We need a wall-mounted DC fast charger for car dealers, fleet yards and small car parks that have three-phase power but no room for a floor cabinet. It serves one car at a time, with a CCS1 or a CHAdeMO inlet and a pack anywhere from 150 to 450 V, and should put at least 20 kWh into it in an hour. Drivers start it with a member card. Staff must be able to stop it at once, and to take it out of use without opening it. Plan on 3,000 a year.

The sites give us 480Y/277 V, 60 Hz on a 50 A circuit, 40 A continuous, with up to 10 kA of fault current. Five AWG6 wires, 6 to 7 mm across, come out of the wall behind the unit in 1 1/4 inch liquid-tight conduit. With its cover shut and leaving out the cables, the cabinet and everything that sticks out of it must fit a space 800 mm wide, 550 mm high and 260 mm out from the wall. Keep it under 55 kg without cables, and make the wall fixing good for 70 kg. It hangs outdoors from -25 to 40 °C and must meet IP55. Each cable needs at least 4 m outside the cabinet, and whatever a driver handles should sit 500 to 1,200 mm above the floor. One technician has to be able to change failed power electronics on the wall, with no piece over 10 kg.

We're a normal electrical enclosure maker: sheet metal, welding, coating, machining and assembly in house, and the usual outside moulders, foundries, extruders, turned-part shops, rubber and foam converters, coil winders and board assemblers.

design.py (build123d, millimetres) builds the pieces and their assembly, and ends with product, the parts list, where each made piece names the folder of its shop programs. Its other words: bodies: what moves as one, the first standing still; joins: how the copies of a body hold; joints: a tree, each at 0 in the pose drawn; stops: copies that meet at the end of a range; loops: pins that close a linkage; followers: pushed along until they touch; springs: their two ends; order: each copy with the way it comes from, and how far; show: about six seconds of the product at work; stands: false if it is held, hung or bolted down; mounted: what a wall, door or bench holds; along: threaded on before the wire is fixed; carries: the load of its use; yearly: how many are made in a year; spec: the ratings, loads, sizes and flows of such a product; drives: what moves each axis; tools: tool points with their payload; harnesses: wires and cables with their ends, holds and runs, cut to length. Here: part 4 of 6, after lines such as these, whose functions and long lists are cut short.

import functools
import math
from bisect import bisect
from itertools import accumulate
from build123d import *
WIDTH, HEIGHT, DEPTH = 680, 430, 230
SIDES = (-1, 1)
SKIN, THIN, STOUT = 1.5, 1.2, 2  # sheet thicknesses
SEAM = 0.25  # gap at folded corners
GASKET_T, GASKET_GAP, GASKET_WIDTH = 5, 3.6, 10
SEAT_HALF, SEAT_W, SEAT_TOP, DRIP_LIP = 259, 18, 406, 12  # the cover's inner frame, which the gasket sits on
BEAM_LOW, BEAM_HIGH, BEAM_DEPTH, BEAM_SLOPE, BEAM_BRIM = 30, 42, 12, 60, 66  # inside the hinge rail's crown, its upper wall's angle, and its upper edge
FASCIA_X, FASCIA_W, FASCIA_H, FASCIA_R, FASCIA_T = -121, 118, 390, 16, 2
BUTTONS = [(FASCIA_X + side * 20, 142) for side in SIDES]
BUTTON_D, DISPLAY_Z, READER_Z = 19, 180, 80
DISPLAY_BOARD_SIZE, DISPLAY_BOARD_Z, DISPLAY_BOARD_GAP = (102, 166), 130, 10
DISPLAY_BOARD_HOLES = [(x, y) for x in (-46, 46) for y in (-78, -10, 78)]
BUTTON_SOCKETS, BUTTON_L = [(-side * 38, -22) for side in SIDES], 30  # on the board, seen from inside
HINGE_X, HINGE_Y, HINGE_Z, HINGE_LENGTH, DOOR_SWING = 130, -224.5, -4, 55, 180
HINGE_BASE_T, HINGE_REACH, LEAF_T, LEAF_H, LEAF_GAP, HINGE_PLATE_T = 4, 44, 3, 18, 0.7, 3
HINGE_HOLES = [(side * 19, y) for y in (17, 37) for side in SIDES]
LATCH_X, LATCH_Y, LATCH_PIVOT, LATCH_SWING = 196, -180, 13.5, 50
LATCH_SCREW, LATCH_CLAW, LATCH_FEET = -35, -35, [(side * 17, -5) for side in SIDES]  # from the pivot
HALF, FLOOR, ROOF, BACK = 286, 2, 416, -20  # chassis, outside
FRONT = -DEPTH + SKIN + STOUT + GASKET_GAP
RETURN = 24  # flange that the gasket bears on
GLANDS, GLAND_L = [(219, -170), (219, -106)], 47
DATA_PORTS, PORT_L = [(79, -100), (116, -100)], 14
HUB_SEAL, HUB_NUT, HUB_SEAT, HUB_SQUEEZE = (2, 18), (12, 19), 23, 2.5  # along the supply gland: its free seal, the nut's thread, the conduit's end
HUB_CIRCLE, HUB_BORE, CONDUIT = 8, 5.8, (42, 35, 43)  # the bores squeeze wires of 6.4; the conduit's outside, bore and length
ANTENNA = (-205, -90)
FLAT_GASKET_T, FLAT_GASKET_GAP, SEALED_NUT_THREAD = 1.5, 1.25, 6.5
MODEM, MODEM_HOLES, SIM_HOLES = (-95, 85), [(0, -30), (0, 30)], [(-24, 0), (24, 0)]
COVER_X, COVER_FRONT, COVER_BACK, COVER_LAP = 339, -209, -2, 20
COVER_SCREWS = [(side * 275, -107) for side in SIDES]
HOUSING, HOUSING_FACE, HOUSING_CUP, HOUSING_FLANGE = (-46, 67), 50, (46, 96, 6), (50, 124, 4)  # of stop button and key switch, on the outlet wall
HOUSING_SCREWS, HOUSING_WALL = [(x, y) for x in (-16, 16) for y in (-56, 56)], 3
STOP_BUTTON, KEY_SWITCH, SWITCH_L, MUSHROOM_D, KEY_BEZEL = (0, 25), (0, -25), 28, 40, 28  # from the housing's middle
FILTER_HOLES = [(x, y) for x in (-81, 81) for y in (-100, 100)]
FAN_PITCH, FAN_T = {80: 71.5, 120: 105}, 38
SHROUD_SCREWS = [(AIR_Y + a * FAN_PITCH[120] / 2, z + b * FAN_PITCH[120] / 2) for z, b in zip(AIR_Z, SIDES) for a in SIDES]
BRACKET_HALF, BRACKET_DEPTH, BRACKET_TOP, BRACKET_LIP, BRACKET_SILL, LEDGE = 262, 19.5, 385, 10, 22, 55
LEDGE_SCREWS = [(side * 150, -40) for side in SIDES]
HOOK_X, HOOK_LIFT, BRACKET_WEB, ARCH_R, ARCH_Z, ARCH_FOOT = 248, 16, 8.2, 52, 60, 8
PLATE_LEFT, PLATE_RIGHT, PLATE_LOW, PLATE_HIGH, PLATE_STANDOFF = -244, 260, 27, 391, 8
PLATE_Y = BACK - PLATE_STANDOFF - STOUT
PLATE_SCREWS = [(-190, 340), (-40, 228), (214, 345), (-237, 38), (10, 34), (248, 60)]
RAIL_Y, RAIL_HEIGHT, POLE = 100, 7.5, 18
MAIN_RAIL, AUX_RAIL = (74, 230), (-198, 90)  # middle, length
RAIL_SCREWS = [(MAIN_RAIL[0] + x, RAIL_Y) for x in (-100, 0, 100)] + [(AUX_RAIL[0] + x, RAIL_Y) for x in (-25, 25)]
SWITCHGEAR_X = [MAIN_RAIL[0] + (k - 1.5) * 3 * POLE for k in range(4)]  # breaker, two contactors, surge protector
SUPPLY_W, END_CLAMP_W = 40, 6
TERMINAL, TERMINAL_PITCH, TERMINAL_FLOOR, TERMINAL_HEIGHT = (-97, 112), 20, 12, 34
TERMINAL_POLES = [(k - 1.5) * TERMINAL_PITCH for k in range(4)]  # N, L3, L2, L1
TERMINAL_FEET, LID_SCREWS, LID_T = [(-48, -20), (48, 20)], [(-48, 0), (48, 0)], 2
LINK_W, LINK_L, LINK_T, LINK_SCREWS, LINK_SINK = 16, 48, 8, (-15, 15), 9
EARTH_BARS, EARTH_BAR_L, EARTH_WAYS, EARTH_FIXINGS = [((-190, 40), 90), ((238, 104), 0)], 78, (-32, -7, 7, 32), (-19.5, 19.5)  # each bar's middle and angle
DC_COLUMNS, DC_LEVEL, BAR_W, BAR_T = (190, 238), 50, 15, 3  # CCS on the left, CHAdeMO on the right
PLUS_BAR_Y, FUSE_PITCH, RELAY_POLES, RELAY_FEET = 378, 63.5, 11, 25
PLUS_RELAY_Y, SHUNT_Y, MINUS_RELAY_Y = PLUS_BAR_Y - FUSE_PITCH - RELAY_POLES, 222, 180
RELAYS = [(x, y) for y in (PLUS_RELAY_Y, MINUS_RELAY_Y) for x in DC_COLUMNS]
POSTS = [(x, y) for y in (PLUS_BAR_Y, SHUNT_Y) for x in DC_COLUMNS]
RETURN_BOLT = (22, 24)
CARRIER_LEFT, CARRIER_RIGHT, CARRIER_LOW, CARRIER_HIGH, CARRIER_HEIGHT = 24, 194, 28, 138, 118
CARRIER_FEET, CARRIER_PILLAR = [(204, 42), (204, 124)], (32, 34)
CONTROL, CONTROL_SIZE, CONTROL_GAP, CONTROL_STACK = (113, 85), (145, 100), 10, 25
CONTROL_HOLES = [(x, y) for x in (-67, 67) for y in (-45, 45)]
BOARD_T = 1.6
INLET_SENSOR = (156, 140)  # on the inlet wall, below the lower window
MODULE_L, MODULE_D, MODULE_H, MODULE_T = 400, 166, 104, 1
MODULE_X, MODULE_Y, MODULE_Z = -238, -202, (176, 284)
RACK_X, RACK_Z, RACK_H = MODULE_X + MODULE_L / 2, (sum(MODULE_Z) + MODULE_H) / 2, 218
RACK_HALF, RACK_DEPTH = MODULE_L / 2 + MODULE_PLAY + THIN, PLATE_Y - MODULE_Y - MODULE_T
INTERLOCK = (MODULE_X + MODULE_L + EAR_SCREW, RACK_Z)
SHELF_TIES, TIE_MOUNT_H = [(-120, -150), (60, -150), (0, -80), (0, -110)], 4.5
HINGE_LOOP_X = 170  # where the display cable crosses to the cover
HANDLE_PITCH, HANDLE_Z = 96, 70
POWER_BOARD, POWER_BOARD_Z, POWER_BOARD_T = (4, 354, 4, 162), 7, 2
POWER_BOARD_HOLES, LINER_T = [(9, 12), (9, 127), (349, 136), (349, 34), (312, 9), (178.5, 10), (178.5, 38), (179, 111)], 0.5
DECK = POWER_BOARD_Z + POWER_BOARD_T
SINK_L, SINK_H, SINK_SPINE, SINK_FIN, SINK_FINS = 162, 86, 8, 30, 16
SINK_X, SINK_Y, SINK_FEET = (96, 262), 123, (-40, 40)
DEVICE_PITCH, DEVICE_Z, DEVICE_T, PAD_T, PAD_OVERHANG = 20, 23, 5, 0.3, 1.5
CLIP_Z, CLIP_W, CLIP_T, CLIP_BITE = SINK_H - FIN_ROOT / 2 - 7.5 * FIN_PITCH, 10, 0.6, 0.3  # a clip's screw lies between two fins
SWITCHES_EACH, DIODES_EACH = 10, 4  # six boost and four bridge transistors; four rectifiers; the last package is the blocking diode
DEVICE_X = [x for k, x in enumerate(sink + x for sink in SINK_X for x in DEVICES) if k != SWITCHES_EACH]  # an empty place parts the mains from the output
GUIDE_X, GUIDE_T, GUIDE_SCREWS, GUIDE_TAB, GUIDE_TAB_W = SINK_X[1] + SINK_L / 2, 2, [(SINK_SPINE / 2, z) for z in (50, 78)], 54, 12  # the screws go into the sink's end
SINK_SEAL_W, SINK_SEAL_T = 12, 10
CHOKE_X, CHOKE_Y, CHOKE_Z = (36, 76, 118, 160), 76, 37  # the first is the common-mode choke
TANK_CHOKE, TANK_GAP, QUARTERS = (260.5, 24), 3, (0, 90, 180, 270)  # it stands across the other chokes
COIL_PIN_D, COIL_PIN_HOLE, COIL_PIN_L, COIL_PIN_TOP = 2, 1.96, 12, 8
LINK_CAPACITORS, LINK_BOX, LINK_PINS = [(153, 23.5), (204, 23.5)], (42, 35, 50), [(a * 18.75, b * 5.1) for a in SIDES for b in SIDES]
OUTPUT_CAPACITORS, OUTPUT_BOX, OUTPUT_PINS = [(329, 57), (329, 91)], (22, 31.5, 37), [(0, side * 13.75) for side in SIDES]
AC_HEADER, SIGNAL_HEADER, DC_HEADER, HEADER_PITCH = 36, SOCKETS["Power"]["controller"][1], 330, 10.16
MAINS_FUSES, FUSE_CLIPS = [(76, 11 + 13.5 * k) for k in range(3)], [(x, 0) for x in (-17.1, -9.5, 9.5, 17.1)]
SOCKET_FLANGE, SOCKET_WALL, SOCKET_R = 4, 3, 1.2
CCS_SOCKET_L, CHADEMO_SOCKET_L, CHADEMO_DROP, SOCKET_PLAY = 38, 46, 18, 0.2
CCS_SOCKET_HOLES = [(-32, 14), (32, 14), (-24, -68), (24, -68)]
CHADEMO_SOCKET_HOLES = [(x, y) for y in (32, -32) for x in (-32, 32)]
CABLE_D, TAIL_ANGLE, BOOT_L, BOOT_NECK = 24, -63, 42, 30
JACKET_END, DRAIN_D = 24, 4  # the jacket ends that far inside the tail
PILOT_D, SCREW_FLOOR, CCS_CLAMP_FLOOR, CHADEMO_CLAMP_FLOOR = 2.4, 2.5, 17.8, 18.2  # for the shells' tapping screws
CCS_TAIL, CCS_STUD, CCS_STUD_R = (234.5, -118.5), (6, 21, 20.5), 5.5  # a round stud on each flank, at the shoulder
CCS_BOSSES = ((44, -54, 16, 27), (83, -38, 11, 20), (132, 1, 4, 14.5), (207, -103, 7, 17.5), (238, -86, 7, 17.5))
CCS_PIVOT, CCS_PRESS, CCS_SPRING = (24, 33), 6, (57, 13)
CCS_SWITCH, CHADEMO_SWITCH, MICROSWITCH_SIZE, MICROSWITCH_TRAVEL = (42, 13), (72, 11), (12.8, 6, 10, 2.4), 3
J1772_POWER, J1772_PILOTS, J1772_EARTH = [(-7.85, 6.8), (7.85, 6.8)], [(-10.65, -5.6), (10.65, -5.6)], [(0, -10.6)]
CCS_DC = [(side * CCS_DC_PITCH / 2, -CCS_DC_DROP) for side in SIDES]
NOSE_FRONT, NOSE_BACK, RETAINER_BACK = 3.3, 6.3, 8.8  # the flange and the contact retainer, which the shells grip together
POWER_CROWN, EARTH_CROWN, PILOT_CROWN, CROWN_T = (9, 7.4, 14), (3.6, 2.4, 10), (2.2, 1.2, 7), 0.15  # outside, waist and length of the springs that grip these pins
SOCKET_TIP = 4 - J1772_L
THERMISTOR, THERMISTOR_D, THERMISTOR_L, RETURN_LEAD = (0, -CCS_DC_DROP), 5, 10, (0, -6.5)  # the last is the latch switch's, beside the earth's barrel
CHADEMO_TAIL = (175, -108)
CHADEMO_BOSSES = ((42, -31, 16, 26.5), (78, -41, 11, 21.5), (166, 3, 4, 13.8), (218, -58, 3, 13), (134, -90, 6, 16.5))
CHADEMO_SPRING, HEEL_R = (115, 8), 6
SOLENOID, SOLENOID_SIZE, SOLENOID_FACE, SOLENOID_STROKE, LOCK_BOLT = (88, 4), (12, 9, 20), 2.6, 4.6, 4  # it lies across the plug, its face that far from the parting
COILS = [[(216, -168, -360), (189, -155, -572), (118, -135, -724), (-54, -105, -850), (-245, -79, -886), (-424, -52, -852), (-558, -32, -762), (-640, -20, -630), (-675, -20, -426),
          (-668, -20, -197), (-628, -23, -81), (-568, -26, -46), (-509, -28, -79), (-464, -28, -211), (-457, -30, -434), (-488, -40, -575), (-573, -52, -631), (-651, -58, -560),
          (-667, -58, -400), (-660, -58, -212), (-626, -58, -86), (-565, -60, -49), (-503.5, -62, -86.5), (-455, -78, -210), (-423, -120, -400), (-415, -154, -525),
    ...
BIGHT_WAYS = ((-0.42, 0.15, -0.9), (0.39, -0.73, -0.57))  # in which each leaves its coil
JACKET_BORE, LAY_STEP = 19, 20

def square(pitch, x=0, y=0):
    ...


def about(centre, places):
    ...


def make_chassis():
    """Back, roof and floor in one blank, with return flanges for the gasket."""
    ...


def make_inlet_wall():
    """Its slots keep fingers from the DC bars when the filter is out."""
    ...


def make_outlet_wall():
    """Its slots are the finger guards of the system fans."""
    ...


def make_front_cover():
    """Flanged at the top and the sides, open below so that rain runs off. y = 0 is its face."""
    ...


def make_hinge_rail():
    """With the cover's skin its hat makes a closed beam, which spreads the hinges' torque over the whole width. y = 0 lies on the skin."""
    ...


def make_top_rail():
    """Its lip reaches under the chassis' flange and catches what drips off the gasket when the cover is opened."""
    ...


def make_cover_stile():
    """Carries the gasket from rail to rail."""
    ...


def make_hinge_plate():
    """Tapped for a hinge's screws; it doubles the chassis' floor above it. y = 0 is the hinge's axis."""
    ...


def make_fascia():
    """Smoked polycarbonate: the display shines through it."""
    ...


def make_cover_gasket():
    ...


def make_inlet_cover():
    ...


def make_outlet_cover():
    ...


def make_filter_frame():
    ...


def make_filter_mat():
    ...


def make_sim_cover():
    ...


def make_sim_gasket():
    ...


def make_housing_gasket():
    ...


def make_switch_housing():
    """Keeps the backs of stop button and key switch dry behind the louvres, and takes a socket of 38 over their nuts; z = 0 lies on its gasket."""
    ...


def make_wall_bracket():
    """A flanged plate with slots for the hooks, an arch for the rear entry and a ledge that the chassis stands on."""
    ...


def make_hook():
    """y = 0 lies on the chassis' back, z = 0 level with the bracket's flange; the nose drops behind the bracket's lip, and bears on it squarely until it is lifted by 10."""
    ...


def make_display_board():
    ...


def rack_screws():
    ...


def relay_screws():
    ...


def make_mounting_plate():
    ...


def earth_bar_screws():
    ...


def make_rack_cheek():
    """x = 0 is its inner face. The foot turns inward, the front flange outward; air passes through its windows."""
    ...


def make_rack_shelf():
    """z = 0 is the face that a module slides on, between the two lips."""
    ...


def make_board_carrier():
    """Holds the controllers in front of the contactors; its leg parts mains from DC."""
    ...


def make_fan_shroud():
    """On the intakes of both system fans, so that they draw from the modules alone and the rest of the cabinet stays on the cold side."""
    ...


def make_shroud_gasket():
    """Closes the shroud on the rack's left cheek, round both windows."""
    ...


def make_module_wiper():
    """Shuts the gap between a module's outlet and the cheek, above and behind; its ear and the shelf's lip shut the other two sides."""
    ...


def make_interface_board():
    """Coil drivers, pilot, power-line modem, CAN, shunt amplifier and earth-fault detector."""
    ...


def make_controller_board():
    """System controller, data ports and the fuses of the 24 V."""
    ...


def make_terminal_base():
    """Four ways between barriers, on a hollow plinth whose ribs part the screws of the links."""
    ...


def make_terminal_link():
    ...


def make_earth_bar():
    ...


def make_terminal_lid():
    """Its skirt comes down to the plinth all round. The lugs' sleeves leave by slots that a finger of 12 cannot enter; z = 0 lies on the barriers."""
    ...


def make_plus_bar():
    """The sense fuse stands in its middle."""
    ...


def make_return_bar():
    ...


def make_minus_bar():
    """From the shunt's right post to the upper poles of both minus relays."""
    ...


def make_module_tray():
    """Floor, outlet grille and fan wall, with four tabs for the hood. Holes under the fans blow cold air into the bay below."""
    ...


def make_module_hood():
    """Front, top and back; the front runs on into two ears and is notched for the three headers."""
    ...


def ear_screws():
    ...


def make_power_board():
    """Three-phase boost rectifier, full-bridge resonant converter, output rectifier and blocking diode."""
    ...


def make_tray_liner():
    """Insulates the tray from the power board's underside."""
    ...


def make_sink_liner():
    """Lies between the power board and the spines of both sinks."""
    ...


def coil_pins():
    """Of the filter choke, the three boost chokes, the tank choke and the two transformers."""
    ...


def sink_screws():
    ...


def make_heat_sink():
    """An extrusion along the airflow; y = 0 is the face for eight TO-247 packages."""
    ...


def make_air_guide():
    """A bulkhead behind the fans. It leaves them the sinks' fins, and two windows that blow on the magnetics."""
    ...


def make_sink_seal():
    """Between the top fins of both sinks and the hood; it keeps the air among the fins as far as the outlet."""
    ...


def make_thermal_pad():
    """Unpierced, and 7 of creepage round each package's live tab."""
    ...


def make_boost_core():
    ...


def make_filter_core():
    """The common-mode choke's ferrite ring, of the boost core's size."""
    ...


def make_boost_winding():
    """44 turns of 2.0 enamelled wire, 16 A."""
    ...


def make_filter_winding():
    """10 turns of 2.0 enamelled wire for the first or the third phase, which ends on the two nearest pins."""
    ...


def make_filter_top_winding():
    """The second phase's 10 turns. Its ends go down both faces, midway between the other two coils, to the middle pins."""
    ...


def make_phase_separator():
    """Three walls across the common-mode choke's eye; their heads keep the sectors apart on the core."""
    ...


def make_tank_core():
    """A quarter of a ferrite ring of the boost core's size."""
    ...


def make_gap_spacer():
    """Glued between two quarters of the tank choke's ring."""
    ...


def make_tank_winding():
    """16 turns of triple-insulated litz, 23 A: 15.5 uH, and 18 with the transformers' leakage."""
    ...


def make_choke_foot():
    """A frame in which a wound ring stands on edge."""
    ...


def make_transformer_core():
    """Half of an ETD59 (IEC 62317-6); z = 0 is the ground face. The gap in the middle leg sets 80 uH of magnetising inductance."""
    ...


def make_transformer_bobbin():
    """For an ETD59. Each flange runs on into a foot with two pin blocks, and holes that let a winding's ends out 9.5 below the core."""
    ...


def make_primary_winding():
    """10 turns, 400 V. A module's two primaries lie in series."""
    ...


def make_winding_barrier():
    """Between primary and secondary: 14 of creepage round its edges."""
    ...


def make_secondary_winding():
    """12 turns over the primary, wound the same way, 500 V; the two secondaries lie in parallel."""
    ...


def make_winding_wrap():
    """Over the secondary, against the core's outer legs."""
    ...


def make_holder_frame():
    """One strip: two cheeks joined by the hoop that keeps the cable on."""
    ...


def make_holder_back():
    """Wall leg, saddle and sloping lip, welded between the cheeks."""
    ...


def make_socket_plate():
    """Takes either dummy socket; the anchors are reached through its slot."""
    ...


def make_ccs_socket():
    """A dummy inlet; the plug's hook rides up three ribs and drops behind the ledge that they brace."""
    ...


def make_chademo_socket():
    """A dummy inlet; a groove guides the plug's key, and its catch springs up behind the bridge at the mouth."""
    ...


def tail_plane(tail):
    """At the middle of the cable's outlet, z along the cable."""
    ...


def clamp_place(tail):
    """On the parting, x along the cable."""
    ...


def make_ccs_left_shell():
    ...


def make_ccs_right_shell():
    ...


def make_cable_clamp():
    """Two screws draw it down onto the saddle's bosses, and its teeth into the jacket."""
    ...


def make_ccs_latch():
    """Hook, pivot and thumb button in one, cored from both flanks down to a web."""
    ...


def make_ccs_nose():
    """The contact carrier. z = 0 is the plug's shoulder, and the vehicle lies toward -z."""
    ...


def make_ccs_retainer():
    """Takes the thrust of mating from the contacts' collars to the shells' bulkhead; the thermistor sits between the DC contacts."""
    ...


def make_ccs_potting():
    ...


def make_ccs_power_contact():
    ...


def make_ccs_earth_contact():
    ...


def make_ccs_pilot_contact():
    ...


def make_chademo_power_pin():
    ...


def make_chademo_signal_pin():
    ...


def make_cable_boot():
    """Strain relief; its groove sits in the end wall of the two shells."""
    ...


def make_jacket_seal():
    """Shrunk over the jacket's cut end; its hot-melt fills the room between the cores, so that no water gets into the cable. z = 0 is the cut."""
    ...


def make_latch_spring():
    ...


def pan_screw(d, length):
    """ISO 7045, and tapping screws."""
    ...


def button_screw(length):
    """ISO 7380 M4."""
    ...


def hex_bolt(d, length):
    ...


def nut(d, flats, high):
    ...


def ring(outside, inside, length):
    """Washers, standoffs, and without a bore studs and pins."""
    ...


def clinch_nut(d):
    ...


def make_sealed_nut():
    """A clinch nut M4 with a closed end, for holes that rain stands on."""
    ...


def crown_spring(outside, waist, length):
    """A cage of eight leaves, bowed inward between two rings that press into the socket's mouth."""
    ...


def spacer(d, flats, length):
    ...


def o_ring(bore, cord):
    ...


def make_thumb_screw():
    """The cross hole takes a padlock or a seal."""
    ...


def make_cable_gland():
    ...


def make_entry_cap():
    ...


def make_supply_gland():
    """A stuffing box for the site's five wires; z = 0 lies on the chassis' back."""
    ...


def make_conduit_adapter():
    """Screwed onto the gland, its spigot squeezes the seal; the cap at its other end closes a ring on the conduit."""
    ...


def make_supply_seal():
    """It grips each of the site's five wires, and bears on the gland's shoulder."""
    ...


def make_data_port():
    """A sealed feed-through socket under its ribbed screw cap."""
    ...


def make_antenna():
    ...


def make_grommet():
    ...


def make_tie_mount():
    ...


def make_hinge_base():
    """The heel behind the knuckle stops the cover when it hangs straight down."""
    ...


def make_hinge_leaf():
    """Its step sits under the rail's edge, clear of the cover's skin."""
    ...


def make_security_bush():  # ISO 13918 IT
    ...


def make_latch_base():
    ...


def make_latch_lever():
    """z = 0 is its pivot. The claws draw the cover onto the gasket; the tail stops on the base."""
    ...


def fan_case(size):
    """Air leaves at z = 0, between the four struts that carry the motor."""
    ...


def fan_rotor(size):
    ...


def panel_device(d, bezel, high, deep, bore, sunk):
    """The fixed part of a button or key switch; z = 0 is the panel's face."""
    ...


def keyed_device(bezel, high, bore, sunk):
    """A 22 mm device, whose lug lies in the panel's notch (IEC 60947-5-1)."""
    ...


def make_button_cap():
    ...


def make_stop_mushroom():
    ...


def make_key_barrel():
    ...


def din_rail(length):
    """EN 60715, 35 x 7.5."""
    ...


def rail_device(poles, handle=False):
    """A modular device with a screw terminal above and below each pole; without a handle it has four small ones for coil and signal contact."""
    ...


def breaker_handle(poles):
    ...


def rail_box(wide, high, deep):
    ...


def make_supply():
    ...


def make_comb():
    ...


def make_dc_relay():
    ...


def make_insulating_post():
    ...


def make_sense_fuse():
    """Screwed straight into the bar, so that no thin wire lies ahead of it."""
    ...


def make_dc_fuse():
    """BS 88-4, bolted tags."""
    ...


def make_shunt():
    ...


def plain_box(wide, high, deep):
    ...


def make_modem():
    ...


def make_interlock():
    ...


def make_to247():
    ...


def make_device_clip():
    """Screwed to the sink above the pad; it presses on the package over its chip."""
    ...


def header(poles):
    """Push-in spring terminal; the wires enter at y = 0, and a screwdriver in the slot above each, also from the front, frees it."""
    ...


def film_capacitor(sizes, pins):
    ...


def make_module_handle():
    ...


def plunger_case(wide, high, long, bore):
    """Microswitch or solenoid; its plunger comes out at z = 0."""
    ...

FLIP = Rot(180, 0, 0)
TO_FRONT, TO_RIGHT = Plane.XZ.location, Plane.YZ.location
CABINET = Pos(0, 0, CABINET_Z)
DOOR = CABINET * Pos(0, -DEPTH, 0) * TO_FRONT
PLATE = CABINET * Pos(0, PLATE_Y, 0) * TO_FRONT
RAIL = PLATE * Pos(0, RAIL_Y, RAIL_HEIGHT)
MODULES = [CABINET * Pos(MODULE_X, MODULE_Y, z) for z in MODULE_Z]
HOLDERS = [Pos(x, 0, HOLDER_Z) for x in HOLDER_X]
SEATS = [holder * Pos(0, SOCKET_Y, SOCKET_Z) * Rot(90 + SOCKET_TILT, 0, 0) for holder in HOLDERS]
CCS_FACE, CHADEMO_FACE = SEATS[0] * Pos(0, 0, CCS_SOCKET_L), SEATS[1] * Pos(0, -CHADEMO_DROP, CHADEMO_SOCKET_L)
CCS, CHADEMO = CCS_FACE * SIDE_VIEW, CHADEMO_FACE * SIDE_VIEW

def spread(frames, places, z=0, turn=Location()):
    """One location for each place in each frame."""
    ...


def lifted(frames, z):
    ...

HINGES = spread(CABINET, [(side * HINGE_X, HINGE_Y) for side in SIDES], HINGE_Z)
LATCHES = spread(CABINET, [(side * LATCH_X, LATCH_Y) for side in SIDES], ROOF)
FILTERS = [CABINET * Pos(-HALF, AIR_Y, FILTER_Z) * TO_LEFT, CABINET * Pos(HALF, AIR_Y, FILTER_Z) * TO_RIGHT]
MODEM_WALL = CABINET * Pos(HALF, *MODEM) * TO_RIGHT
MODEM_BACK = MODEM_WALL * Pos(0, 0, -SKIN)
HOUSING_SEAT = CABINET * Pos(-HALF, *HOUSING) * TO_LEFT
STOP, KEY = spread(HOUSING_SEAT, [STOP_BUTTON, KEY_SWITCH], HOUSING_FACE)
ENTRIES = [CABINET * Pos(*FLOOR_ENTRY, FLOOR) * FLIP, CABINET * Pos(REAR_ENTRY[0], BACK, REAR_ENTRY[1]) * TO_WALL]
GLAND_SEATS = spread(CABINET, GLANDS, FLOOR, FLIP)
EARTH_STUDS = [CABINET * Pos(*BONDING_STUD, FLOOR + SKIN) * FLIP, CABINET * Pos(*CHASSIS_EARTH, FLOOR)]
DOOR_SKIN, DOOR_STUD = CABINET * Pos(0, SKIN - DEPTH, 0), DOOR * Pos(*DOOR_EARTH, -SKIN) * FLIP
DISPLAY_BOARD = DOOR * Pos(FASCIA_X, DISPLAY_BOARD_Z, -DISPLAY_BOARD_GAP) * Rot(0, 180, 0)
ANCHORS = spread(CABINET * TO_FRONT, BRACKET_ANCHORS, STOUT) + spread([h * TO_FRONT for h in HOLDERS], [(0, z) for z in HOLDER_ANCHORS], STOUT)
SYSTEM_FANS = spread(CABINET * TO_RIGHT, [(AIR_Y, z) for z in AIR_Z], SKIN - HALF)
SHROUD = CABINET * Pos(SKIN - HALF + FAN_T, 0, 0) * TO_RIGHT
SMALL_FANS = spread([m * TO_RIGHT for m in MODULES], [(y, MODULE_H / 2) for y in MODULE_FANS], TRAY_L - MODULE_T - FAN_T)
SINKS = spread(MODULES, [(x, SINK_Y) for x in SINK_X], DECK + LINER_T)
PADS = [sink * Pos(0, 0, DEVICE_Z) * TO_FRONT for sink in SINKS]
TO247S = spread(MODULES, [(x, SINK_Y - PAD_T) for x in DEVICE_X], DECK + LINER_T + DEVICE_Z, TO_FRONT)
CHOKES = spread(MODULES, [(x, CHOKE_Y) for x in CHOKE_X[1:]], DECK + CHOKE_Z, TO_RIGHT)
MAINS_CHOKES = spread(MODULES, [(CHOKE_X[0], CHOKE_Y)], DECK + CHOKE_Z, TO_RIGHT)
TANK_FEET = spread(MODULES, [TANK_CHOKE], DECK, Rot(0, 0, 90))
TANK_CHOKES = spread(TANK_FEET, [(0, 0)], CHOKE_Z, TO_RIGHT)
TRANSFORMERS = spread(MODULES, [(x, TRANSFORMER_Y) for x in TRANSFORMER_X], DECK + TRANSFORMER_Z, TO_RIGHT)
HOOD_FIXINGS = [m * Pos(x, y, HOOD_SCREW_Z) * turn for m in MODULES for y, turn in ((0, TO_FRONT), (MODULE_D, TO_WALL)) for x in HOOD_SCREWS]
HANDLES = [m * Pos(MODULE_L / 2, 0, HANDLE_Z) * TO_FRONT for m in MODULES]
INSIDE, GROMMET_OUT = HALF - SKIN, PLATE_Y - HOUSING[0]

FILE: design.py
# A tie mount: what it sticks on, and in the plate's frame its place, the way off the wall and the way of the cable.
TIES = {name: (host, PLATE * Plane(at, x_dir=along, z_dir=off).location) for name, host, at, off, along in [
    *[(f"shelf{k}", "Rack shelf-1", (RACK_X + x, MODULE_Z[0] - THIN, -y), (0, -1, 0), (1, 0, 0)) for k, (x, y) in enumerate(SHELF_TIES, 1)],
    *[(f"roof{k + 1}", "Chassis-1", (-140 + 120 * k, ROOF - SKIN, PLATE_Y - ANTENNA[1]), (0, -1, 0), (1, 0, 0)) for k in range(4)],
    *[(f"inlet{k}", "Inlet wall-1", (INSIDE, y, 8), (-1, 0, 0), (0, -1, 0)) for k, y in enumerate((340, 215), 1)],
    *[(f"outlet{k}", "Outlet wall-1", (-INSIDE, *at), (1, 0, 0), (0, 1, 0)) for k, at in enumerate(((92, GROMMET_OUT), (262, 169), (230, 179)), 1)],
    ("sill", "Chassis-1", (HINGE_LOOP_X, FLOOR + RETURN - 10, PLATE_Y - FRONT - SKIN), (0, 0, -1), (1, 0, 0)),
    *[(f"carrier{k}", "Board carrier-1", (CARRIER_LEFT + 12, y, CARRIER_HEIGHT), (0, 0, -1), (-1, 0, 0)) for k, y in enumerate((66, 88), 1)],
    *[(f"floor{k}", "Chassis-1", (x, FLOOR + SKIN, 28), (0, 1, 0), (1, 0, 0)) for k, x in enumerate((-115, 170), 1)],
    ("plate", "Mounting plate-1", (sum(DC_COLUMNS) / 2, SHUNT_Y, 0), (0, 0, 1), (0, -1, 0)),
    *[(f"cover{k}", "Front cover-1", (x, BEAM_BRIM + 11, DEPTH + PLATE_Y - SKIN), (0, 0, -1), (-1, 0, 0))
      for k, x in enumerate((HINGE_LOOP_X, 30), 1)]]}
SENSOR = PLATE * Pos(INSIDE - 2.5, *INLET_SENSOR) * Rot(-90, 0, 0)
TERMINAL_BLOCK = PLATE * Pos(*TERMINAL)
LINKS = spread(TERMINAL_BLOCK, [(x, 0) for x in TERMINAL_POLES], TERMINAL_FLOOR)
EARTHS = [PLATE * Pos(*middle) * Rot(0, 0, angle) for middle, angle in EARTH_BARS]
LINK_ENDS = spread(LINKS, [(0, y) for y in LINK_SCREWS], LINK_T)
EARTH_ENDS = spread(EARTHS, [(0, y) for y in EARTH_WAYS], LINK_T)
SUPPLY_X, AUX_BREAKER_X = AUX_RAIL[0] - POLE, AUX_RAIL[0] + SUPPLY_W / 2
END_CLAMPS = [(middle + side * (wide + END_CLAMP_W) / 2, 0) for middle, wide in ((MAIN_RAIL[0], 12 * POLE), (AUX_RAIL[0], SUPPLY_W + 2 * POLE)) for side in SIDES]
RETURN_LUG = PLATE * Pos(DC_COLUMNS[0], SHUNT_Y) * Pos(*RETURN_BOLT, DC_LEVEL)
POST_TOPS = spread(PLATE, POSTS[:2], DC_LEVEL + 1.5 + BAR_T) + spread(PLATE, POSTS[2:], DC_LEVEL + BAR_T + 3)
SENSE_FUSE = PLATE * Pos(sum(DC_COLUMNS) / 2, PLUS_BAR_Y, DC_LEVEL + 1.5 + BAR_T)
RELAY_INS = spread(PLATE, about((0, RELAY_POLES), RELAYS[:2]), DC_LEVEL + 1.5) + spread(PLATE, about((0, RELAY_POLES), RELAYS[2:]), DC_LEVEL + BAR_T)
RELAY_OUTS = spread(PLATE, about((0, -RELAY_POLES), RELAYS), DC_LEVEL)
POLE_BOLTS = RELAY_INS + RELAY_OUTS + lifted([RETURN_LUG], BAR_T)
INTERFACE = PLATE * Pos(*CONTROL, CARRIER_HEIGHT + CONTROL_GAP)
CONTROLLER = INTERFACE * Pos(0, 0, BOARD_T + CONTROL_STACK)
SPRINGS = [CCS * Pos(*CCS_SPRING) * Rot(-90, 0, 0), CHADEMO * Pos(*CHADEMO_SPRING) * Rot(-90, 0, 0)]
BOOTS = [CCS * tail_plane(CCS_TAIL).location, CHADEMO * tail_plane(CHADEMO_TAIL).location]
LATCH_SWITCH, CATCH_SWITCH = (plug * Pos(*at) * Rot(-90, 0, 0) * Pos(0, 0, MICROSWITCH_SIZE[2]) for plug, at in ((CCS, CCS_SWITCH), (CHADEMO, CHADEMO_SWITCH)))
LOCK = CHADEMO * Pos(*SOLENOID, -SOLENOID_FACE)

CLAMPS = [CCS * clamp_place(CCS_TAIL), CHADEMO * clamp_place(CHADEMO_TAIL)]
SHELL_SCREWS = [plug * Pos(x, y, SCREW_FLOOR - beyond) for plug, bosses in ((CCS, CCS_BOSSES), (CHADEMO, CHADEMO_BOSSES)) for x, y, beyond, _ in bosses]
CABINET_CUTS, PLUG_CUTS = lifted(GLAND_SEATS, -20), lifted(BOOTS, -JACKET_END)  # where the jackets end


@functools.cache
def course(k):
    """A charging cable's middle line from its cut in the cabinet to its bight, as two arcs from each point to the next."""
    points = [(GLAND_SEATS[k] * Pos(0, 0, GLAND_L)).position, *[CABINET.position + p for p in COILS[k]]]
    curve = Edge.make_spline(points, [Vector(0, 0, -1), Vector(BIGHT_WAYS[k])], scale=False)
    stations = [(p, curve.tangent_at(p)) for p in points]
    path = [Edge.make_line(CABINET_CUTS[k].position, points[0])]
    for (a, leaving), (b, arriving) in zip(stations, stations[1:]):
        chord, along = (b - a).length, (b - a).dot(leaving + arriving)
        reach = chord ** 2 / (along + math.sqrt(along ** 2 + 2 * (1 - leaving.dot(arriving)) * chord ** 2))
        middle = (a + b + (leaving - arriving) * reach) / 2
        path += [Edge.make_tangent_arc(a, leaving, middle), Edge.make_tangent_arc(middle, b - arriving * reach - middle, b)]
    return Wire(path)


def cable_jacket(k):
    """Over the length that stays at rest; the cores run through it."""
    with BuildPart() as jacket:
        with BuildSketch(Plane(CABINET_CUTS[k])):
            Circle(CABLE_D / 2)
            Circle(JACKET_BORE / 2, mode=Mode.SUBTRACT)
        sweep(path=course(k))
    return jacket.part


if __name__ == "__main__":
    hook, hinge_base, hinge_leaf, latch_base, latch_lever = make_hook(), make_hinge_base(), make_hinge_leaf(), make_latch_base(), make_latch_lever()
    stile, hinge_plate = make_cover_stile(), make_hinge_plate()
    thumb_screw, filter_frame, filter_mat, gland, data_port = make_thumb_screw(), make_filter_frame(), make_filter_mat(), make_cable_gland(), make_data_port()
    button_body, button_cap, security_bush = panel_device(BUTTON_D, 22, 1.5, BUTTON_L, 17, 8), make_button_cap(), make_security_bush()
    big_fan, big_rotor, small_fan, small_rotor = fan_case(120), fan_rotor(120), fan_case(80), fan_rotor(80)
    cheek, shelf, link, post, relay, fuse = make_rack_cheek(), make_rack_shelf(), make_terminal_link(), make_insulating_post(), make_dc_relay(), make_dc_fuse()
    three_pole, end_clamp, board_spacer, tie_mount = rail_device(3), rail_box(END_CLAMP_W, 48, 28), spacer(3, 5.5, CONTROL_STACK), make_tie_mount()
    tray, hood, power_board, sink, pad, to247 = make_module_tray(), make_module_hood(), make_power_board(), make_heat_sink(), make_thermal_pad(), make_to247()
    boost_core, boost_winding, filter_core, filter_winding, choke_foot = make_boost_core(), make_boost_winding(), make_filter_core(), make_filter_winding(), make_choke_foot()
    etd_core, bobbin, primary, barrier, secondary = make_transformer_core(), make_transformer_bobbin(), make_primary_winding(), make_winding_barrier(), make_secondary_winding()
    ac_header, dc_header, handle, tray_liner, sink_liner = header(4), header(2), make_module_handle(), make_tray_liner(), make_sink_liner()
    holder_frame, holder_back, socket_plate, boot, spring = make_holder_frame(), make_holder_back(), make_socket_plate(), make_cable_boot(), make_latch_spring()
    power_contact, pilot_contact, power_pin, signal_pin = make_ccs_power_contact(), make_ccs_pilot_contact(), make_chademo_power_pin(), make_chademo_signal_pin()
    clamp, contact_seal, link_capacitor, output_capacitor = make_cable_clamp(), o_ring(10, 1.5), film_capacitor(LINK_BOX, LINK_PINS), film_capacitor(OUTPUT_BOX, OUTPUT_PINS)
    tank_core, gap_spacer, tank_winding, wrap, device_clip = make_tank_core(), make_gap_spacer(), make_tank_winding(), make_winding_wrap(), make_device_clip()
    earth_bar, sealed_nut, power_crown, pilot_crown = make_earth_bar(), make_sealed_nut(), crown_spring(*POWER_CROWN), crown_spring(*PILOT_CROWN)
    air_guide, sink_seal, wiper, separator, top_winding = make_air_guide(), make_sink_seal(), make_module_wiper(), make_phase_separator(), make_filter_top_winding()
    jacket_seal = make_jacket_seal()
    assembly = Compound(children=[
        CABINET * make_chassis(),  # Chassis-1
        CABINET * Pos(HALF, 0, 0) * make_inlet_wall(),  # Inlet wall-1
        CABINET * Pos(-HALF, 0, 0) * make_outlet_wall(),  # Outlet wall-1
        CABINET * make_wall_bracket(),  # Wall bracket-1
        *[CABINET * Pos(side * HOOK_X, BACK, z) * hook for z in (BRACKET_TOP, BRACKET_SILL) for side in SIDES],  # Hook
        *[place * ring(16, 8.4, 1.6) for place in ANCHORS],  # Anchor washer
        *[place * hex_bolt(8, 50) for place in lifted(ANCHORS, 1.6)],  # Anchor bolt
        *[place * clinch_nut(6) for place in spread(CABINET, LEDGE_SCREWS, FLOOR + SKIN)],  # Ledge nut
        *[place * pan_screw(6, 8) for place in spread(CABINET, LEDGE_SCREWS, FLOOR - STOUT, FLIP)],  # Ledge screw
        CABINET * Pos(0, -DEPTH, 0) * make_front_cover(),  # Front cover-1
        DOOR_SKIN * make_hinge_rail(),  # Hinge rail-1
        DOOR_SKIN * make_top_rail(),  # Top rail-1
        *[DOOR_SKIN * Pos(side * (SEAT_HALF + SEAT_W / 2), 0) * stile for side in SIDES],  # Cover stile
        DOOR * Pos(FASCIA_X, HEIGHT / 2) * make_fascia(),  # Fascia-1
        DOOR * Pos(0, (FLOOR + ROOF) / 2, -SKIN - STOUT - GASKET_T) * make_cover_gasket(),  # Cover gasket-1
        *[place * button_body for place in spread(DOOR, BUTTONS, FASCIA_T)],  # Button body
        DOOR * Pos(*BUTTONS[0], FASCIA_T) * button_cap,  # Orange button-1
        DOOR * Pos(*BUTTONS[1], FASCIA_T) * button_cap,  # Blue button-1
        *[place * nut(BUTTON_D, 22, 3) for place in spread(DOOR, BUTTONS, -SKIN - 3)],  # Button nut
        *[place * ring(4.2, 3, 10) for place in spread(DISPLAY_BOARD, DISPLAY_BOARD_HOLES, -DISPLAY_BOARD_GAP)],  # Display standoff
        DISPLAY_BOARD * make_display_board(),  # Display board-1
        *[place * pan_screw(3, 6) for place in spread(DISPLAY_BOARD, DISPLAY_BOARD_HOLES, BOARD_T)],  # Display screw
        DOOR * Pos(FASCIA_X, DISPLAY_Z, -DISPLAY_BOARD_GAP) * plain_box(76, 42, 8),  # Display-1
        DOOR * Pos(FASCIA_X, READER_Z, -DISPLAY_BOARD_GAP) * plain_box(60, 40, 8),  # Card reader-1
        DOOR_STUD * ring(4, 0, 10),  # Cover earth stud-1
        DOOR_STUD * Pos(0, 0, STOUT) * ring(9, 4.3, 0.8),  # Cover earth washer-1
        DOOR_STUD * Pos(0, 0, STOUT + 0.8) * nut(4, 7, 3.2),  # Cover earth nut-1
        DOOR * Pos(INTERLOCK[0] + 13.5, INTERLOCK[1], -SKIN - 3) * ring(10, 0, 3),  # Interlock magnet-1
        *[place * hinge_base for place in HINGES],  # Hinge base
        *[place * hinge_leaf for place in HINGES],  # Hinge leaf
        *[place * hinge_plate for place in lifted(HINGES, FLOOR + SKIN - HINGE_Z)],  # Hinge plate
        *[place * button_screw(10) for place in spread(HINGES, HINGE_HOLES, FLOOR - HINGE_BASE_T - HINGE_Z, FLIP)],  # Hinge screw
        *[place * latch_base for place in LATCHES],  # Latch base
        *[place * latch_lever for place in lifted(LATCHES, LATCH_PIVOT)],  # Latch lever
        *[place * security_bush for place in spread(LATCHES, [(0, LATCH_SCREW)])],  # Security bush
        *[place * pan_screw(4, 8) for place in spread(LATCHES, [(0, LATCH_SCREW)], HEIGHT - ROOF)],  # Security screw
        *[place * sealed_nut for place in spread(LATCHES, LATCH_FEET, -SKIN, FLIP)],  # Latch nut
        *[place * button_screw(8) for place in spread(LATCHES, LATCH_FEET, 2)],  # Latch screw
        CABINET * Pos(COVER_X, 0, 0) * make_inlet_cover(),  # Inlet cover-1
        CABINET * Pos(-COVER_X, 0, 0) * make_outlet_cover(),  # Outlet cover-1
        *[place * sealed_nut for place in spread(CABINET, COVER_SCREWS, FLOOR + SKIN) + spread(CABINET, COVER_SCREWS, ROOF - SKIN, FLIP)],  # Side cover nut
        *[place * thumb_screw for place in spread(CABINET, COVER_SCREWS, FLOOR - THIN - SEAM, FLIP) + spread(CABINET, COVER_SCREWS, ROOF + THIN)],  # Thumb screw
        HOUSING_SEAT * make_housing_gasket(),  # Housing gasket-1
        HOUSING_SEAT * Pos(0, 0, FLAT_GASKET_GAP) * make_switch_housing(),  # Switch housing-1
        *[place * clinch_nut(4) for place in spread(HOUSING_SEAT, HOUSING_SCREWS, -SKIN, FLIP)],  # Housing nut
        *[place * button_screw(10) for place in spread(HOUSING_SEAT, HOUSING_SCREWS, FLAT_GASKET_GAP + HOUSING_WALL)],  # Housing screw
        STOP * keyed_device(30, 9, 16, 10),  # Stop switch-1
        STOP * make_stop_mushroom(),  # Stop mushroom-1
        KEY * keyed_device(KEY_BEZEL, 5, 14, 14),  # Key switch-1
        KEY * make_key_barrel(),  # Key barrel-1
        *[place * nut(22, 27, 4) for place in lifted([STOP, KEY], -HOUSING_WALL - 4)],  # Switch nut
        CABINET * Pos(-HALF, *HOUSING) * TO_RIGHT * make_grommet(),  # Grommet-1
        *[place * filter_frame for place in FILTERS],  # Filter frame
        *[place * filter_mat for place in FILTERS],  # Filter mat
        *[place * clinch_nut(4) for place in spread(FILTERS, FILTER_HOLES, -SKIN, FLIP)],  # Filter nut
        *[place * button_screw(6) for place in spread(FILTERS, FILTER_HOLES, THIN)],  # Filter screw
        *[place * big_fan for place in SYSTEM_FANS],  # System fan case
        *[place * big_rotor for place in SYSTEM_FANS],  # System fan rotor
        *[place * button_screw(8) for place in spread(SYSTEM_FANS, square(FAN_PITCH[120]), -SKIN, FLIP)],  # System fan screw
        SHROUD * make_fan_shroud(),  # Fan shroud-1
        SHROUD * Pos(0, 0, THIN) * make_shroud_gasket(),  # Shroud gasket-1
        *[place * button_screw(8) for place in spread(SHROUD, SHROUD_SCREWS, THIN)],  # Shroud screw
        *[place * gland for place in GLAND_SEATS],  # Cable gland
        *[place * nut(40, 50, 7) for place in spread(CABINET, GLANDS, FLOOR + SKIN)],  # Gland nut
        ENTRIES[0] * make_entry_cap(),  # Entry cap-1
        *[place * nut(50, 60, 7) for place in lifted(ENTRIES, -SKIN - 7)],  # Entry nut
        ENTRIES[1] * make_supply_gland(),  # Supply gland-1
        ENTRIES[1] * make_supply_seal(),  # Supply seal-1
        ENTRIES[1] * make_conduit_adapter(),  # Conduit adapter-1
        ENTRIES[1] * Pos(0, 0, HUB_SEAT) * ring(*CONDUIT),  # Supply conduit-1
        CABINET * Pos(*DATA_PORTS[0], FLOOR) * FLIP * data_port,  # Ethernet port-1
        CABINET * Pos(*DATA_PORTS[1], FLOOR) * FLIP * data_port,  # USB port-1
        *[place * nut(25, 30, 5) for place in spread(CABINET, DATA_PORTS, FLOOR + SKIN, Rot(0, 0, 30))],  # Port nut
        CABINET * Pos(*ANTENNA, ROOF) * make_antenna(),  # Antenna-1
        CABINET * Pos(*ANTENNA, ROOF - SKIN - 4) * nut(12, 17, 4),  # Antenna nut-1
        MODEM_BACK * make_modem(),  # Modem-1
        MODEM_WALL * make_sim_gasket(),  # SIM gasket-1
        MODEM_WALL * Pos(0, 0, FLAT_GASKET_GAP) * make_sim_cover(),  # SIM cover-1
        SENSOR * plain_box(5, 6, 16),  # Inlet sensor-1
        *[place * pan_screw(3, 8) for place in spread(MODEM_WALL, MODEM_HOLES) + spread(MODEM_WALL, SIM_HOLES, FLAT_GASKET_GAP + THIN)],  # Modem screw
        *[place * ring(7.1, 5, PLATE_STANDOFF) for place in spread(PLATE, PLATE_SCREWS, -STOUT - PLATE_STANDOFF)],  # Plate standoff
        PLATE * make_mounting_plate(),  # Mounting plate-1
        *[place * pan_screw(5, 8) for place in spread(PLATE, PLATE_SCREWS)],  # Plate screw
        *[PLATE * Pos(RACK_X, RACK_Z) * Rot(0, 0, turn) * Pos(RACK_HALF, 0) * cheek for turn in (180, 0)],  # Rack cheek
        *[CABINET * Pos(RACK_X, PLATE_Y, z) * shelf for z in MODULE_Z],  # Rack shelf
        *[place * Pos(MODULE_L / 2 - RACK_HALF, 0, 0) * TO_RIGHT * wiper for place in MODULES],  # Module wiper
        *[place * tie_mount for _, place in TIES.values()],  # Tie mount
        *[place * pan_screw(4, 6) for place in spread(PLATE, rack_screws(), STOUT)],  # Rack screw
        PLATE * Pos(*INTERLOCK, RACK_DEPTH) * make_interlock(),  # Interlock switch-1
        PLATE * Pos(*INTERLOCK, RACK_DEPTH + 4) * pan_screw(4, 8),  # Interlock screw-1
        TERMINAL_BLOCK * make_terminal_base(),  # Terminal base-1
        *[place * pan_screw(4, 16) for place in spread(TERMINAL_BLOCK, TERMINAL_FEET, TERMINAL_FLOOR)],  # Terminal base screw
        *[place * link for place in LINKS],  # Terminal link
        *[place * pan_screw(3.5, 11) for place in lifted(LINKS, LINK_T / 2)],  # Link screw
        *[place * earth_bar for place in EARTHS],  # Earth bar
        *[place * pan_screw(4, 8) for place in spread(PLATE, earth_bar_screws(), LINK_T / 2)],  # Earth bar screw
        *[place * ring(12, 6.4, 1.6) for place in LINK_ENDS + EARTH_ENDS],  # Terminal washer
        *[place * pan_screw(6, 8) for place in lifted(LINK_ENDS + EARTH_ENDS, 1.6)],  # Terminal screw
        TERMINAL_BLOCK * Pos(0, 0, TERMINAL_HEIGHT) * make_terminal_lid(),  # Terminal lid-1
        *[place * pan_screw(3.5, 9.5) for place in spread(TERMINAL_BLOCK, LID_SCREWS, TERMINAL_HEIGHT + LID_T)],  # Lid screw
        *[place * ring(6, 0, 16) for place in EARTH_STUDS],  # Earth stud
        *[place * ring(12, 6.4, 1.6) for place in lifted(EARTH_STUDS, SKIN)],  # Earth washer
        *[place * nut(6, 10, 5.2) for place in lifted(EARTH_STUDS, SKIN + 1.6)],  # Earth nut
        PLATE * Pos(MAIN_RAIL[0], RAIL_Y) * din_rail(MAIN_RAIL[1]),  # Main rail-1
        PLATE * Pos(AUX_RAIL[0], RAIL_Y) * din_rail(AUX_RAIL[1]),  # Auxiliary rail-1
        *[place * pan_screw(4, 6) for place in spread(PLATE, RAIL_SCREWS, 1)],  # Rail screw
        RAIL * Pos(SWITCHGEAR_X[0], 0) * rail_device(3, True),  # Main breaker-1
        RAIL * Pos(SWITCHGEAR_X[0], 0, 63) * Rot(-30, 0, 0) * breaker_handle(3),  # Main breaker handle-1
        *[RAIL * Pos(x, 0) * three_pole for x in SWITCHGEAR_X[1:3]],  # Input contactor
        RAIL * Pos(SWITCHGEAR_X[3], 0) * three_pole,  # Surge protector-1
        RAIL * Pos(MAIN_RAIL[0], 0) * make_comb(),  # Comb busbar-1
        *[place * pan_screw(5, 20) for place in spread(RAIL, [(x + k * POLE, -36) for x in SWITCHGEAR_X for k in (-1, 0, 1)], 37.5)],  # Comb screw
        RAIL * Pos(AUX_BREAKER_X, 0) * rail_device(2, True),  # Auxiliary breaker-1
        RAIL * Pos(AUX_BREAKER_X, 0, 63) * Rot(-30, 0, 0) * breaker_handle(2),  # Auxiliary breaker handle-1
        RAIL * Pos(SUPPLY_X, 0) * make_supply(),  # Auxiliary supply-1
        *[place * end_clamp for place in spread(RAIL, END_CLAMPS)],  # End clamp
        *[place * relay for place in spread(PLATE, RELAYS)],  # DC relay
        *[place * pan_screw(4, 8) for place in spread(PLATE, relay_screws(), 4)],  # Relay screw
        *[place * post for place in spread(PLATE, POSTS)],  # Insulating post
        *[place * hex_bolt(6, 12) for place in spread(PLATE, POSTS, -STOUT, FLIP)],  # Post bolt
        *[place * fuse for place in spread(PLATE, about((0, RELAY_POLES), RELAYS[:2]), DC_LEVEL)],  # DC fuse
        PLATE * Pos(*POSTS[0], DC_LEVEL + 1.5) * make_plus_bar(),  # Plus bar-1
        SENSE_FUSE * Pos(0, 0, -BAR_T) * FLIP * clinch_nut(6),  # Plus bar nut-1
        SENSE_FUSE * make_sense_fuse(),  # Sense fuse-1
        PLATE * Pos(DC_COLUMNS[0], MINUS_RELAY_Y + RELAY_POLES, DC_LEVEL) * make_minus_bar(),  # Minus bar-1
        PLATE * Pos(*POSTS[2], DC_LEVEL) * Rot(0, 0, math.degrees(math.atan2(*RETURN_BOLT[::-1]))) * make_return_bar(),  # Return bar-1
        RETURN_LUG * FLIP * clinch_nut(6),  # Return bar nut-1
        PLATE * Pos(*POSTS[2], DC_LEVEL + BAR_T) * make_shunt(),  # Shunt-1
        *[place * ring(12, 6.4, 1.6) for place in POST_TOPS + POLE_BOLTS],  # Conical washer
        *[place * hex_bolt(6, 16) for place in lifted(POST_TOPS, 1.6)],  # Bar bolt
        *[place * hex_bolt(6, 12) for place in lifted(POLE_BOLTS, 1.6)],  # Pole bolt
        PLATE * make_board_carrier(),  # Board carrier-1
        PLATE * Pos(*CARRIER_PILLAR) * spacer(4, 8, CARRIER_HEIGHT),  # Carrier pillar-1
        *[place * pan_screw(4, 6) for place in spread(PLATE, CARRIER_FEET, STOUT) + spread(PLATE, [CARRIER_PILLAR], CARRIER_HEIGHT + STOUT)],  # Carrier screw
        *[place * ring(4.2, 3, 10) for place in spread(INTERFACE, CONTROL_HOLES, -CONTROL_GAP)],  # Carrier standoff
        INTERFACE * make_interface_board(),  # Interface board-1
        *[place * board_spacer for place in spread(INTERFACE, CONTROL_HOLES, BOARD_T)],  # Board spacer
        CONTROLLER * make_controller_board(),  # Controller board-1
        *[place * pan_screw(3, 6) for place in spread(CONTROLLER, CONTROL_HOLES, BOARD_T)],  # Controller screw
        *[place * tray for place in MODULES],  # Module tray
        *[place * hood for place in MODULES],  # Module hood
        *[place * FLIP * clinch_nut(3) for place in lifted(HOOD_FIXINGS, -2 * MODULE_T)],  # Hood nut
        *[place * pan_screw(3, 4) for place in HOOD_FIXINGS],  # Hood screw
        *[place * handle for place in HANDLES],  # Module handle
        *[place * button_screw(8) for place in spread(HANDLES, [(side * HANDLE_PITCH / 2, 0) for side in SIDES], -MODULE_T, FLIP)],  # Handle screw
        *[place * pan_screw(4, 6) for place in spread([m * TO_FRONT for m in MODULES], ear_screws())],  # Module screw
        *[place * small_fan for place in SMALL_FANS],  # Module fan case
        *[place * small_rotor for place in SMALL_FANS],  # Module fan rotor
        *[place * button_screw(8) for place in spread(SMALL_FANS, square(FAN_PITCH[80]), FAN_T + MODULE_T)],  # Module fan screw
        *[place * ring(4.2, 3, POWER_BOARD_Z) for place in spread(MODULES, POWER_BOARD_HOLES)],  # Power board standoff
        *[place * tray_liner for place in lifted(MODULES, MODULE_T)],  # Tray liner
        *[place * ring(8, 0, POWER_BOARD_Z - MODULE_T - LINER_T) for place in spread(MODULES, [MAINS_FUSES[0]], MODULE_T + LINER_T)],  # Board rest
        *[place * power_board for place in lifted(MODULES, POWER_BOARD_Z)],  # Power board

        *[place * pan_screw(3, 6) for place in spread(MODULES, POWER_BOARD_HOLES, DECK)],  # Power board screw
        *[place * sink_liner for place in lifted(MODULES, DECK)],  # Sink liner
        *[place * sink for place in SINKS],  # Heat sink
        *[place * pan_screw(3, 8) for place in spread(MODULES, sink_screws(), POWER_BOARD_Z, FLIP)],  # Sink screw
        *[place * pad for place in PADS],  # Thermal pad
        *[place * to247 for k, place in enumerate(TO247S) if k % len(DEVICE_X) < SWITCHES_EACH],  # Transistor
        *[place * to247 for k, place in enumerate(TO247S) if 0 <= k % len(DEVICE_X) - SWITCHES_EACH < DIODES_EACH],  # Diode
        *[place * to247 for place in TO247S[len(DEVICE_X) - 1::len(DEVICE_X)]],  # Blocking diode
        *[place * device_clip for place in TO247S],  # Device clip
        *[place * pan_screw(3, 8) for place in spread(TO247S, [(0, CLIP_Z - DEVICE_Z)], CLIP_T - PAD_T)],  # Device screw
        *[place * air_guide for place in spread(MODULES, [(GUIDE_X, 0)], 0, TO_RIGHT)],  # Air guide
        *[place * pan_screw(3, 8) for place in spread([place * TO_RIGHT for place in SINKS[1::2]], GUIDE_SCREWS, SINK_L / 2 + GUIDE_T)],  # Guide screw
        *[place * sink_seal for place in spread(MODULES, [(0, SINK_Y + SINK_SPINE + SINK_FIN)], MODULE_H - 0.1 - SINK_SEAL_T)],  # Sink seal
        *[place * choke_foot for module, across in zip(MODULES, TANK_FEET) for place in [*spread(module, [(x, CHOKE_Y) for x in CHOKE_X], DECK), across]],  # Choke foot
        *[place * ring(COIL_PIN_D, 0, COIL_PIN_L) for place in spread(MODULES, coil_pins(), DECK + COIL_PIN_TOP - COIL_PIN_L)],  # Coil pin
        *[place * boost_core for place in CHOKES],  # Boost core
        *[place * boost_winding for place in CHOKES],  # Boost winding
        *[place * filter_core for place in MAINS_CHOKES],  # Filter core
        *[place * separator for place in MAINS_CHOKES],  # Phase separator
        *[place * Rot(0, turn, 0) * filter_winding for place in MAINS_CHOKES for turn in (0, 180)],  # Filter winding
        *[place * top_winding for place in MAINS_CHOKES],  # Filter top winding
        *[place * Rot(0, 0, turn) * tank_core for place in TANK_CHOKES for turn in QUARTERS],  # Tank core
        *[place * Rot(0, 0, turn) * gap_spacer for place in TANK_CHOKES for turn in QUARTERS],  # Gap spacer
        *[place * tank_winding for place in TANK_CHOKES],  # Tank winding
        *[place * bobbin for place in TRANSFORMERS],  # Transformer bobbin
        *[place * primary for place in TRANSFORMERS],  # Primary winding
        *[place * barrier for place in TRANSFORMERS],  # Winding barrier
        *[place * secondary for place in TRANSFORMERS],  # Secondary winding
        *[place * wrap for place in TRANSFORMERS],  # Winding wrap
        *[place * Rot(0, turn, 0) * etd_core for place in TRANSFORMERS for turn in (0, 180)],  # Transformer core
        *[place * link_capacitor for place in spread(MODULES, LINK_CAPACITORS, DECK)],  # Link capacitor
        *[place * output_capacitor for place in spread(MODULES, OUTPUT_CAPACITORS, DECK)],  # Output capacitor
        *[place * ac_header for place in spread(MODULES, [(AC_HEADER, POWER_BOARD[2])], DECK)],  # AC header
        *[place * dc_header for place in spread(MODULES, [(DC_HEADER, POWER_BOARD[2])], DECK)],  # DC header
        *[place * holder_frame for place in HOLDERS],  # Holder frame
        *[place * holder_back for place in HOLDERS],  # Holder back
        *[place * socket_plate for place in SEATS],  # Socket plate
        SEATS[0] * make_ccs_socket(),  # CCS socket-1
        SEATS[1] * Pos(0, -CHADEMO_DROP) * make_chademo_socket(),  # CHAdeMO socket-1
        *[place * button_screw(8) for place in spread(SEATS[0], CCS_SOCKET_HOLES, SOCKET_FLANGE) + spread(SEATS[1] * Pos(0, -CHADEMO_DROP), CHADEMO_SOCKET_HOLES, SOCKET_FLANGE)],  # Socket screw
        CCS * make_ccs_left_shell(),  # CCS left shell-1
        CCS * make_ccs_right_shell(),  # CCS right shell-1
        CCS_FACE * make_ccs_nose(),  # CCS nose-1
        CCS_FACE * make_ccs_retainer(),  # CCS retainer-1
        *[place * power_contact for place in spread(CCS_FACE, CCS_DC)],  # CCS power contact
        CCS_FACE * Pos(*J1772_EARTH[0]) * make_ccs_earth_contact(),  # CCS earth contact-1
        *[place * pilot_contact for place in spread(CCS_FACE, J1772_PILOTS)],  # CCS pilot contact
        *[place * power_crown for place in spread(CCS_FACE, CCS_DC, SOCKET_TIP)],  # Power crown
        CCS_FACE * Pos(*J1772_EARTH[0], SOCKET_TIP) * crown_spring(*EARTH_CROWN),  # Earth crown-1
        *[place * pilot_crown for place in spread(CCS_FACE, J1772_PILOTS, SOCKET_TIP)],  # Pilot crown
        CCS_FACE * Pos(*THERMISTOR, NOSE_BACK) * ring(THERMISTOR_D, 0, THERMISTOR_L),  # Plug thermistor-1
        CCS_FACE * make_ccs_potting(),  # CCS potting-1
        CCS * make_ccs_latch(),  # CCS latch-1
        LATCH_SWITCH * plunger_case(*MICROSWITCH_SIZE),  # Latch switch-1
